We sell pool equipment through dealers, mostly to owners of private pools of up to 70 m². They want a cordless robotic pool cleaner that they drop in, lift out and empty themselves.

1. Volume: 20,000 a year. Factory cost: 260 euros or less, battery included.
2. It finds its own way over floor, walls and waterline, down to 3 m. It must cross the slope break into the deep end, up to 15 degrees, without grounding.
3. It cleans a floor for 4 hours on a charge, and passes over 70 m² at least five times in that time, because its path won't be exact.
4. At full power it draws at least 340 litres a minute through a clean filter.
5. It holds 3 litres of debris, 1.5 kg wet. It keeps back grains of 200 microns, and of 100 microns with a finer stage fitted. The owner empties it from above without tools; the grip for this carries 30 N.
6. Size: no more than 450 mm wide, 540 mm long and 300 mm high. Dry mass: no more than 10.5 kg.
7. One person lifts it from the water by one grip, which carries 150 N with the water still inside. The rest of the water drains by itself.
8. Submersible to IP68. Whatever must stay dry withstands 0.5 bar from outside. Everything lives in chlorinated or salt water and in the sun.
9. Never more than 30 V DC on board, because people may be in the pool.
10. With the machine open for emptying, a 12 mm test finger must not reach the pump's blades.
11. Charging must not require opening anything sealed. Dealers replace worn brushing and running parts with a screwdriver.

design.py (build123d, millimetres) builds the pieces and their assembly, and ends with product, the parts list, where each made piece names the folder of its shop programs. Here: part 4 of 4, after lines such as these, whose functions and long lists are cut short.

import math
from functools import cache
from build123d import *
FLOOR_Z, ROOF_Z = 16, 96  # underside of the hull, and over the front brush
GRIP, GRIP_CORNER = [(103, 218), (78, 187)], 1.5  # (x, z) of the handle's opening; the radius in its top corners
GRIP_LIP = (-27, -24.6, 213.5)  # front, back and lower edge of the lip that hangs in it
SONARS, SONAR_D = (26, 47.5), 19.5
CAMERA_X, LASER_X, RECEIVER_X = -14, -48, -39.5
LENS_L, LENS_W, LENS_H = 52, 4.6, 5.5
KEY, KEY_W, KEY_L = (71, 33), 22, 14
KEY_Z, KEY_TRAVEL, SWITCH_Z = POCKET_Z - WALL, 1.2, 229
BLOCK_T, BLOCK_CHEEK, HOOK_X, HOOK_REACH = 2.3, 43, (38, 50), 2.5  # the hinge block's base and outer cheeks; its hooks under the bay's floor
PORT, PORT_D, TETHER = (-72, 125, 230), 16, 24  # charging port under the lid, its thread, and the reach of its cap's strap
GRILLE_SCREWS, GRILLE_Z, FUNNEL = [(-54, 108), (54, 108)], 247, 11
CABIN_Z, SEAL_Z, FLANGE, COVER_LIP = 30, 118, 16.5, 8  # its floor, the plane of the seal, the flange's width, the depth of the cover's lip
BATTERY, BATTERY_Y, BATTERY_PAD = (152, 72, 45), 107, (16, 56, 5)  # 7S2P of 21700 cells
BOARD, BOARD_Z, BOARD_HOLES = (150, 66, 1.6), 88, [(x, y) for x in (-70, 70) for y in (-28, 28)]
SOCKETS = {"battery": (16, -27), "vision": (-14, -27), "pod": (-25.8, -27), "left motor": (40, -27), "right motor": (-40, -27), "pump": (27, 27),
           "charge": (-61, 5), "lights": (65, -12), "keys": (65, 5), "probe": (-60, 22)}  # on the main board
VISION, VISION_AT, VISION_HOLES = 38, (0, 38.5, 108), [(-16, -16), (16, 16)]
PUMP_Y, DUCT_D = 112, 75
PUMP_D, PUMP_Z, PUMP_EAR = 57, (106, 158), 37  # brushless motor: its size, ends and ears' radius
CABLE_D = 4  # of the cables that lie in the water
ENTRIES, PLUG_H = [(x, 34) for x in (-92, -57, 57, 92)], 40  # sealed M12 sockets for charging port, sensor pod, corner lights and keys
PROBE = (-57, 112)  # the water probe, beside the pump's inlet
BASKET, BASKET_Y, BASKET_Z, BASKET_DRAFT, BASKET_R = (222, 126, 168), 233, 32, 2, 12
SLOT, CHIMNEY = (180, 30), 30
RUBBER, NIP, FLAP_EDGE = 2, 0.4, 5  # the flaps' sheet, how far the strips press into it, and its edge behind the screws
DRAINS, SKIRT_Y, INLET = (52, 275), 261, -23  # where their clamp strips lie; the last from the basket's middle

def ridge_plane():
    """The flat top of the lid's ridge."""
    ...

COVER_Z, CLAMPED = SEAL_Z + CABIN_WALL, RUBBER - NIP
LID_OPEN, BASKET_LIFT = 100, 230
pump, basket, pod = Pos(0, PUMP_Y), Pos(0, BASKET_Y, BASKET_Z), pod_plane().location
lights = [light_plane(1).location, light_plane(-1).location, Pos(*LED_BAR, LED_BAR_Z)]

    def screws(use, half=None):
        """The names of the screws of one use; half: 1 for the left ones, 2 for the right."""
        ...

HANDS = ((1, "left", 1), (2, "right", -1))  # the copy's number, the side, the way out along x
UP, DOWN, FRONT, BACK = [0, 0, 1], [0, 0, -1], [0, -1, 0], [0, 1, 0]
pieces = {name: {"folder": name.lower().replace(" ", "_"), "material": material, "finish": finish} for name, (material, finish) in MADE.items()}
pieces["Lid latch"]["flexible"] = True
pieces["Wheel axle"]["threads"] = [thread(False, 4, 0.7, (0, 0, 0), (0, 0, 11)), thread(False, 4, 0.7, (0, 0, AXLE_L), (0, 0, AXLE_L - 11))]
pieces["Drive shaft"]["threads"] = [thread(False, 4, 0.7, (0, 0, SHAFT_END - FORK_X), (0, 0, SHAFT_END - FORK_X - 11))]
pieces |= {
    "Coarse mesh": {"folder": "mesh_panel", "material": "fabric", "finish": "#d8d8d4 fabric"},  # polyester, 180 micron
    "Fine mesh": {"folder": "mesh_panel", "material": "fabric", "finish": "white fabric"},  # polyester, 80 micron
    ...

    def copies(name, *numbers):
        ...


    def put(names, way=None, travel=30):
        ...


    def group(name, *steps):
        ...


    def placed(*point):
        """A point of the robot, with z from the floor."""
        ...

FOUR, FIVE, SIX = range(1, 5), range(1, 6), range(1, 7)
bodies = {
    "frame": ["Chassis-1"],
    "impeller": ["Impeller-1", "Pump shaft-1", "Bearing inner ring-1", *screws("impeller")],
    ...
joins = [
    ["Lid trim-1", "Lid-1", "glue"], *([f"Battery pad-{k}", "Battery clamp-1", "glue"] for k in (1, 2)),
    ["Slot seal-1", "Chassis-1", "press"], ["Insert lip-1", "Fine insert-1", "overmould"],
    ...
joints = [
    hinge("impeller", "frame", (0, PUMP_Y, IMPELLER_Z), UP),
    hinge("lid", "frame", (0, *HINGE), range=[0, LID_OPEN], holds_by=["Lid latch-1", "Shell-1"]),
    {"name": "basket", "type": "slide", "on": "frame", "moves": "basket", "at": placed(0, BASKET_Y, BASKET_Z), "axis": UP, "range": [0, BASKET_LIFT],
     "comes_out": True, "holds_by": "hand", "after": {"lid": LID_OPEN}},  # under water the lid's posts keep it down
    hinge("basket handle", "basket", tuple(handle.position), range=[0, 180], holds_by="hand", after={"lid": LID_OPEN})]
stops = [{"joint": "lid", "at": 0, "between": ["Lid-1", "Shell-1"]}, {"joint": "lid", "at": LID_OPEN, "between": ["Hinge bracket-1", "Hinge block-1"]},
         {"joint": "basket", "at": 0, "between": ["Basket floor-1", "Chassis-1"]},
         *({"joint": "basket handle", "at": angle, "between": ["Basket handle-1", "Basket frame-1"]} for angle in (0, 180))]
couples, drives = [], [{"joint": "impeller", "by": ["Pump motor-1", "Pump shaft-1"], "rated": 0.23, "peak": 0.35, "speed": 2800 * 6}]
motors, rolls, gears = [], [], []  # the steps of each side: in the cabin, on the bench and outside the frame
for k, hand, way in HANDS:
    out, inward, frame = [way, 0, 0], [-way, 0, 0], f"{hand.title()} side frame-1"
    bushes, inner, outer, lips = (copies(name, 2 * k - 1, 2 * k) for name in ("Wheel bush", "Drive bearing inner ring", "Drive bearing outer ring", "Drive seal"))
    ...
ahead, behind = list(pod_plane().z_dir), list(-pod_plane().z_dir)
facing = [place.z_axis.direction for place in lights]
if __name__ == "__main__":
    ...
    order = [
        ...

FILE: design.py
        *(group(f"light {k}", put(f"Light lens-{k}"), put(f"Light board-{k}", -way), {"put": [f"Potting-{k}"], "in_place": "poured"}) for k, way in enumerate(facing, 1)),
        group("window", put("Sensor window-1"), put(["Camera-1", "Laser-1", "Sonar-1", "Sonar-2"], behind)),
        group("nose", put("Fascia-1"), put("@window", ahead), put("Pod housing-1", behind), put(screws("pod"), behind), put("Grommet-1", behind, 10),
              *(put(f"@light {k}", -facing[k - 1], 15) for k in (1, 2))),
        put("@nose", FRONT, 260), put(screws("fascia"), UP, 100), put(copies("Plug", 1, 2), UP),
        *(group(f"{hand} switch", put([f"Switch-{k}", f"Switch plunger-{k}"]), put(f"Key-{k}", UP)) for k, hand, _ in HANDS),
        group("top", put("Shell-1"), put("Handle recess-1", DOWN, 100), put(screws("grip"), DOWN, 60), put("@left switch", DOWN, 100),
              put("@right switch", DOWN, 100), put(screws("switch"), DOWN, 100), put("@light 3", DOWN, 100),
              put("Charging port-1", UP, 40), put("Port nut-1", DOWN, 100), put("Port cap-1", UP)),
        put(["Power plug-1", "Plug-3"], UP), put("@top", UP, 150),  # the shell is held over the hull while its leads are plugged in
        put(screws("shell"), UP, 120), put(screws("brow"), DOWN, 40),
        *rolls, put("@left frame", [1, 0, 0], 60), put("@roller 1", [-1, 0, 0], 330), put("@roller 3", [-1, 0, 0], 330), put(copies("Roller rod", 1, 2), [-1, 0, 0], 330),
        put("@roller 2", [-1, 0, 0], 180), put("@roller 4", [-1, 0, 0], 180), put("@right frame", [-1, 0, 0], 60),
        *(put(screws("frame", k), [way, 0, 0], 60) for k, _, way in HANDS), *gears,
        group("fine", put(copies("Fine mesh", *SIX)), put("Fine insert-1", UP), put("Insert lip-1", UP)),
        group("inlet", put("Basket floor-1"), put("Inlet flap-1", UP), put("Clamp strip-4", UP), put(screws("inlet"), UP)),
        group("filter", put([*copies("Coarse mesh", *SIX), "Fine mesh-7"]), put("Basket frame-1", UP), put("Basket handle-1", UP),
              *(put(f"Handle pin-{k}", [way, 0, 0]) for k, _, way in HANDS), put("@fine", DOWN, 180), put("@inlet", DOWN, 50)),
        put("@filter", UP, BASKET_LIFT),
        group("hinge", put("Hinge bracket-1"), put("Hinge block-1", DOWN), *(put(f"Hinge pin-{k}", [way, 0, 0], 50) for k, _, way in HANDS)),
        group("hatch", put("Lid-1"), put("Lid trim-1", ridge_plane().z_dir), put(["Outlet grille-1", "Lid latch-1"], DOWN), put("@hinge", DOWN, 40), put(screws("lid"), DOWN)),
        {"put": ["@hatch"], "path": [[0, HOOK_REACH + 0.2, 0], [0, 0, 60]]}, put(screws("hinge"), UP)]

    def cable(d, *through, finish="black rubber"):
        return {"d": d, "finish": finish, "through": [["frame", placed(*point), list(way)] for point, way in through]}

    def socket(name, rise=0.0):
        return SOCKETS[name][0], BATTERY_Y + SOCKETS[name][1], BOARD_Z + BOARD[2] + rise

    def wet_end(k):
        """Where a cable enters its plug on the cabin's cover."""
        return (*ENTRIES[k], COVER_Z + PLUG_H), DOWN

    def dry_end(k):
        """Where the leads leave a panel socket in the cabin."""
        return (*ENTRIES[k], COVER_Z - 10), DOWN

    def lamp(k, along, out):
        """The back of a light strip, where a cable leaves it (1) or enters it (-1)."""
        return (lights[k] * Pos(along, 0, -LENS_H - 7)).position, facing[k] * -out

    def service_loop(x, down, up, top):
        """Hangs beside the battery, from one y to the other. The cover's leads are thereby so long that it stands on edge beside the tub while they are plugged in."""
        bend = (up - down) / 2
        low = CABIN_Z + 6 + bend
        return ((x, down, top), DOWN), ((x, down, low), DOWN), ((x, down + bend, low - bend), BACK), ((x, up, low), UP), ((x, up, top), UP)

    LEFT, RIGHT = [1, 0, 0], [-1, 0, 0]
    # Rails: VBAT, 25.2 V (29.4 V full), 8 A peak, from the battery's protection board through the 10 A fuse F1. VM, the same through the switch Q1, which the
    #   push-button controller U8 works: the power key or the charger closes it; the controller U3 opens it, and so does the key, held for a second, whatever U3 does.
    #   That cuts all drives. From VM: 5 V 2 A (converter U1), and 3.3 V 0.5 A (U2).
    # Travel motors, 0.16 A each on the floor, limited to 0.8 A: H-bridges U5 and U6; their Hall encoders on 3.3 V; one six-core cable each. They have no brake.
    # Pump motor, 1.15 A on the floor at 1850 rpm, 3.3 A at full speed, 5 A peak: three half bridges Q3 to Q11, commutated by its back EMF; one three-core cable.
    # On the floor it draws 29 W for the pump, 8 W for travel and 8 W on 5 V: 4 h on 90 % of the battery. With all at full power, on a wall, it draws 120 W.
    # Battery: two cores of 1.5 mm2 and the thermistor's lead. Charging port, 29.4 V 3 A, on two pins a pole: through fuse F2 and diode D2; U3 senses it and locks the drives.
    # Water probe: U3 drives its two electrodes in turn, and runs the drives only while water joins them; one two-core cable.
    # Camera, laser and sonars: spliced and potted at the camera's back; 5 V from the main board, signals to the vision module, which reports on its serial line.
    # Light strips: 5 V and one data line; the top strip shares its plug with the power key (left, to U8) and the mode key (right, to U3).
    # The shell's cables are cut 150 mm longer than drawn, so that it lifts off and their plugs can be reached
    cables = [
        cable(4, ((0, BATTERY_Y - BATTERY[1] / 2, 48), FRONT), ((0, 59, 61), UP), ((0, 59, 95), UP), ((8, 69.5, 108.5), (16, 21, 0)), (socket("battery"), DOWN), finish="red rubber"),
        *(cable(3, ((way * 18, 52, 85.5), (0, 1, 1)), ((way * 22, 61, 99), (way, 1.5, 2)), ((way * 31, 72, 105), (way, 1, 0)), (socket(f"{hand} motor"), DOWN)) for _, hand, way in HANDS),
        cable(4, ((18, PUMP_Y - 14, PUMP_Z[0]), (1, 0, -0.4)), ((40, 98, 103.5), LEFT), ((90, 102, 105), LEFT), *service_loop(106, 102, 134, 89), ((90, 134, 105), RIGHT),
              ((43, 134, 105.5), RIGHT), (socket("pump"), DOWN), finish="blue rubber"),
        cable(3, ((-14, VISION_AT[1] + VISION / 2, 107), BACK), ((-25, 68, 109), RIGHT), ((-91, 67, 109), RIGHT), *service_loop(-105, 67, 91, 95), ((-91, 91, 109), LEFT), ((-30, 82, 109), (1, -0.15, 0)),
              (socket("vision"), DOWN), finish="grey rubber"),
        cable(3, dry_end(0), ((-93, 46, 99), (-0.2, 1, 0)), ((-97, 66, 97), BACK), *service_loop(-97, 79, 112, 82), ((-86, 112, 93), LEFT), (socket("charge", 1), (1, 0, -0.2))),
        cable(3, dry_end(1), ((-43, 36, 97.5), LEFT), ((-17, 40, 106.4), (1, 0, 0.8)), finish="grey rubber"),
        cable(2, dry_end(1), ((-64, 44, 102), (-0.6, 1, 0)), ((-91, 72, 103), (-1, 0.3, 0)), *service_loop(-101, 73, 98, 93), ((-90, 98, 104), LEFT), ((-38, 85, 104), (1, -0.4, 0)),
              (socket("pod"), DOWN), finish="red rubber"),
        cable(2, ((*PROBE, COVER_Z - 10), DOWN), ((-66, 114, 102), (-1, 0.2, 0)), ((-96, 118, 102), RIGHT), *service_loop(-105, 118, 138, 93), ((-94, 138, 104), LEFT),
              ((-72, 131, 104), (1, -0.2, 0)), (socket("probe"), DOWN), finish="grey rubber"),
        cable(3, dry_end(2), ((66, 42, 99), (1, 0.8, 0)), ((89, 60, 98), (1, 0.8, -0.2)), *service_loop(97, 67, 95, 82), ((86, 95, 93), RIGHT), (socket("lights", 1), (-1, 0, -0.2))),
        cable(3, dry_end(3), ((95, 46, 99), (0.3, 1, 0)), ((101, 66, 97), BACK), *service_loop(101, 79, 112, 82), ((90, 112, 93), RIGHT), (socket("keys", 1), (-1, 0, -0.2))),
        cable(CABLE_D, ((*PORT[:2], PORT[2] - 15), DOWN), ((-72, 106, 184), FRONT), ((-72, 76, 200), (0, -1, 0.5)), ((-76, 50, 200), (-0.5, -1, -0.2)), wet_end(0)),
        cable(CABLE_D, ((pod * Pos(CAMERA_X, 0, -7)).position, behind), ((pod * Pos(CAMERA_X, 0, -29)).position, behind), ((CAMERA_X, -13, 137), UP), ((CAMERA_X - 2, -7, 160), (0, 0.4, 1)),
              ((-50, 18, 182), (-0.3, 1, 0)), wet_end(1)),
        *(cable(1, *(((pod * Pos(0, off, 0) * Pos(*point)).position, way) for point, way in through), finish=f"{colour} rubber")
          for off, colour in ((0.55, "red"), (-0.55, "black")) for through in (
            [((LASER_X, 0, -12), behind), ((LASER_X + 9, 8.5, -19), LEFT), ((CAMERA_X - 12, 8.5, -19), LEFT), ((CAMERA_X - 3, 3, -7), ahead)],
            *([((x, 0, -10), behind), ((x - 9, way * 8.5, -19), RIGHT), ((CAMERA_X + 12, way * 8.5, -19), RIGHT), ((CAMERA_X + 3, way * 3, -7), ahead)] for x, way in zip(SONARS, (1, -1))))),
        cable(CABLE_D, lamp(0, 15, 1), ((108, -14, 170), (-0.5, 1, 0.3)), ((70, 16, 186), (-1, 0.8, 0)), wet_end(2)),
        cable(3, lamp(1, -15, 1), ((-70, -32, 158), LEFT), ((70, -32, 158), LEFT), lamp(0, -15, -1)),
        cable(3, ((-KEY[0], KEY[1], SWITCH_Z - 12), DOWN), ((-55, KEY[1], 204), LEFT), ((50, KEY[1], 204), LEFT), ((KEY[0] - 3, KEY[1], SWITCH_Z - 12), UP)),
        cable(3, lamp(2, 20, 1), ((38, 20, 209), (1, -0.2, -0.3)), ((76, 22, 196), (1, 0.3, -0.5)), wet_end(3)),
        cable(CABLE_D, ((KEY[0] + 3, KEY[1], SWITCH_Z - 12), DOWN), ((92, 46, 202), (1, 0.3, 0)), ((112, 38, 194), (0, -0.6, -1)), ((96, 34, 176), (-0.7, 0, -1)), wet_end(3))]

    product = {
        "name": "Cordless tracked pool cleaner", "yearly": 20000, "pieces": pieces, "bodies": bodies, "joins": joins, "joints": joints, "stops": stops,
        "couples": couples, "drives": drives, "bends": [["Lid latch-1", "Shell-1"]], "cables": cables, "order": order,
        "limbs": [{"name": name, "of": flap_name, "box": [[-100, 6, -1], [100, 50, 3]], "at": placed(0, y + 6, z), "axis": axis, "range": [0, angle]}
                  for name, flap_name, y, z, axis, angle in (
                      ("inlet flap", "Inlet flap-1", BASKET_Y + INLET, BASKET_Z + CHIMNEY + RUBBER, LEFT, 70),
                      ("front drain", "Drain flap-1", DRAINS[0], FLOOR_Z - RUBBER, RIGHT, 30), ("rear drain", "Drain flap-2", DRAINS[1], FLOOR_Z - RUBBER, RIGHT, 30))],
        "rolls": {"along": FRONT, "wheels": [[f"{hand} rear wheel", f"Rear sleeve-{k}"] for k, hand, _ in HANDS], "driven_by": "left rear wheel"},
        "tools": [{"on": "Basket floor-1", "at": placed(0, BASKET_Y, BASKET_Z + 60), "payload_kg": 1.5}],
        "spec": {
            "size": [400, 479, 271], "grams": 9500,
            "volts": 25.2, "watts": 50, "ip": 68, "run_hours": 4,
            "loads": [{"on": "Shell-1", "newtons": 150, "way": [0, -0.75, 0.66], "at": placed(0, GRIP_LIP[1], GRIP[0][1] + 3)},  # it hangs by its brow, nose up, with 5.8 litres of water inside; a full hull weighs more
                      {"on": "Basket handle-1", "newtons": 30, "way": UP}, {"in": "Cabin tub-1", "bar": 0.5}],  # the water presses from outside
            "flows": [{"of": "water", "bar": 0.05, "in": placed(0, BASKET_Y, FLOOR_Z + 3), "out": placed(0, PUMP_Y + 20, GRILLE_Z + 4), "open": {"inlet flap": 70}}]},
        "show": [
            {"move": {"left key": KEY_TRAVEL}, "seconds": 0.2}, {"move": {"left key": 0, "inlet flap": 70}, "light": True, "seconds": 0.2},
            {"move": {"left wheel": 300, "right wheel": 300, "impeller": 2880}, "light": True, "seconds": 2.6, "steady": True},
            {"move": {"inlet flap": 0, "lid": LID_OPEN}, "seconds": 0.9}, {"move": {"basket handle": 90}, "seconds": 0.4},
            {"move": {"basket": BASKET_LIFT}, "seconds": 0.9}, {"move": {"basket": 0}, "seconds": 0.7},
            {"move": {"basket handle": 0}, "seconds": 0.3}, {"move": {"lid": 0}, "seconds": 0.7}]}
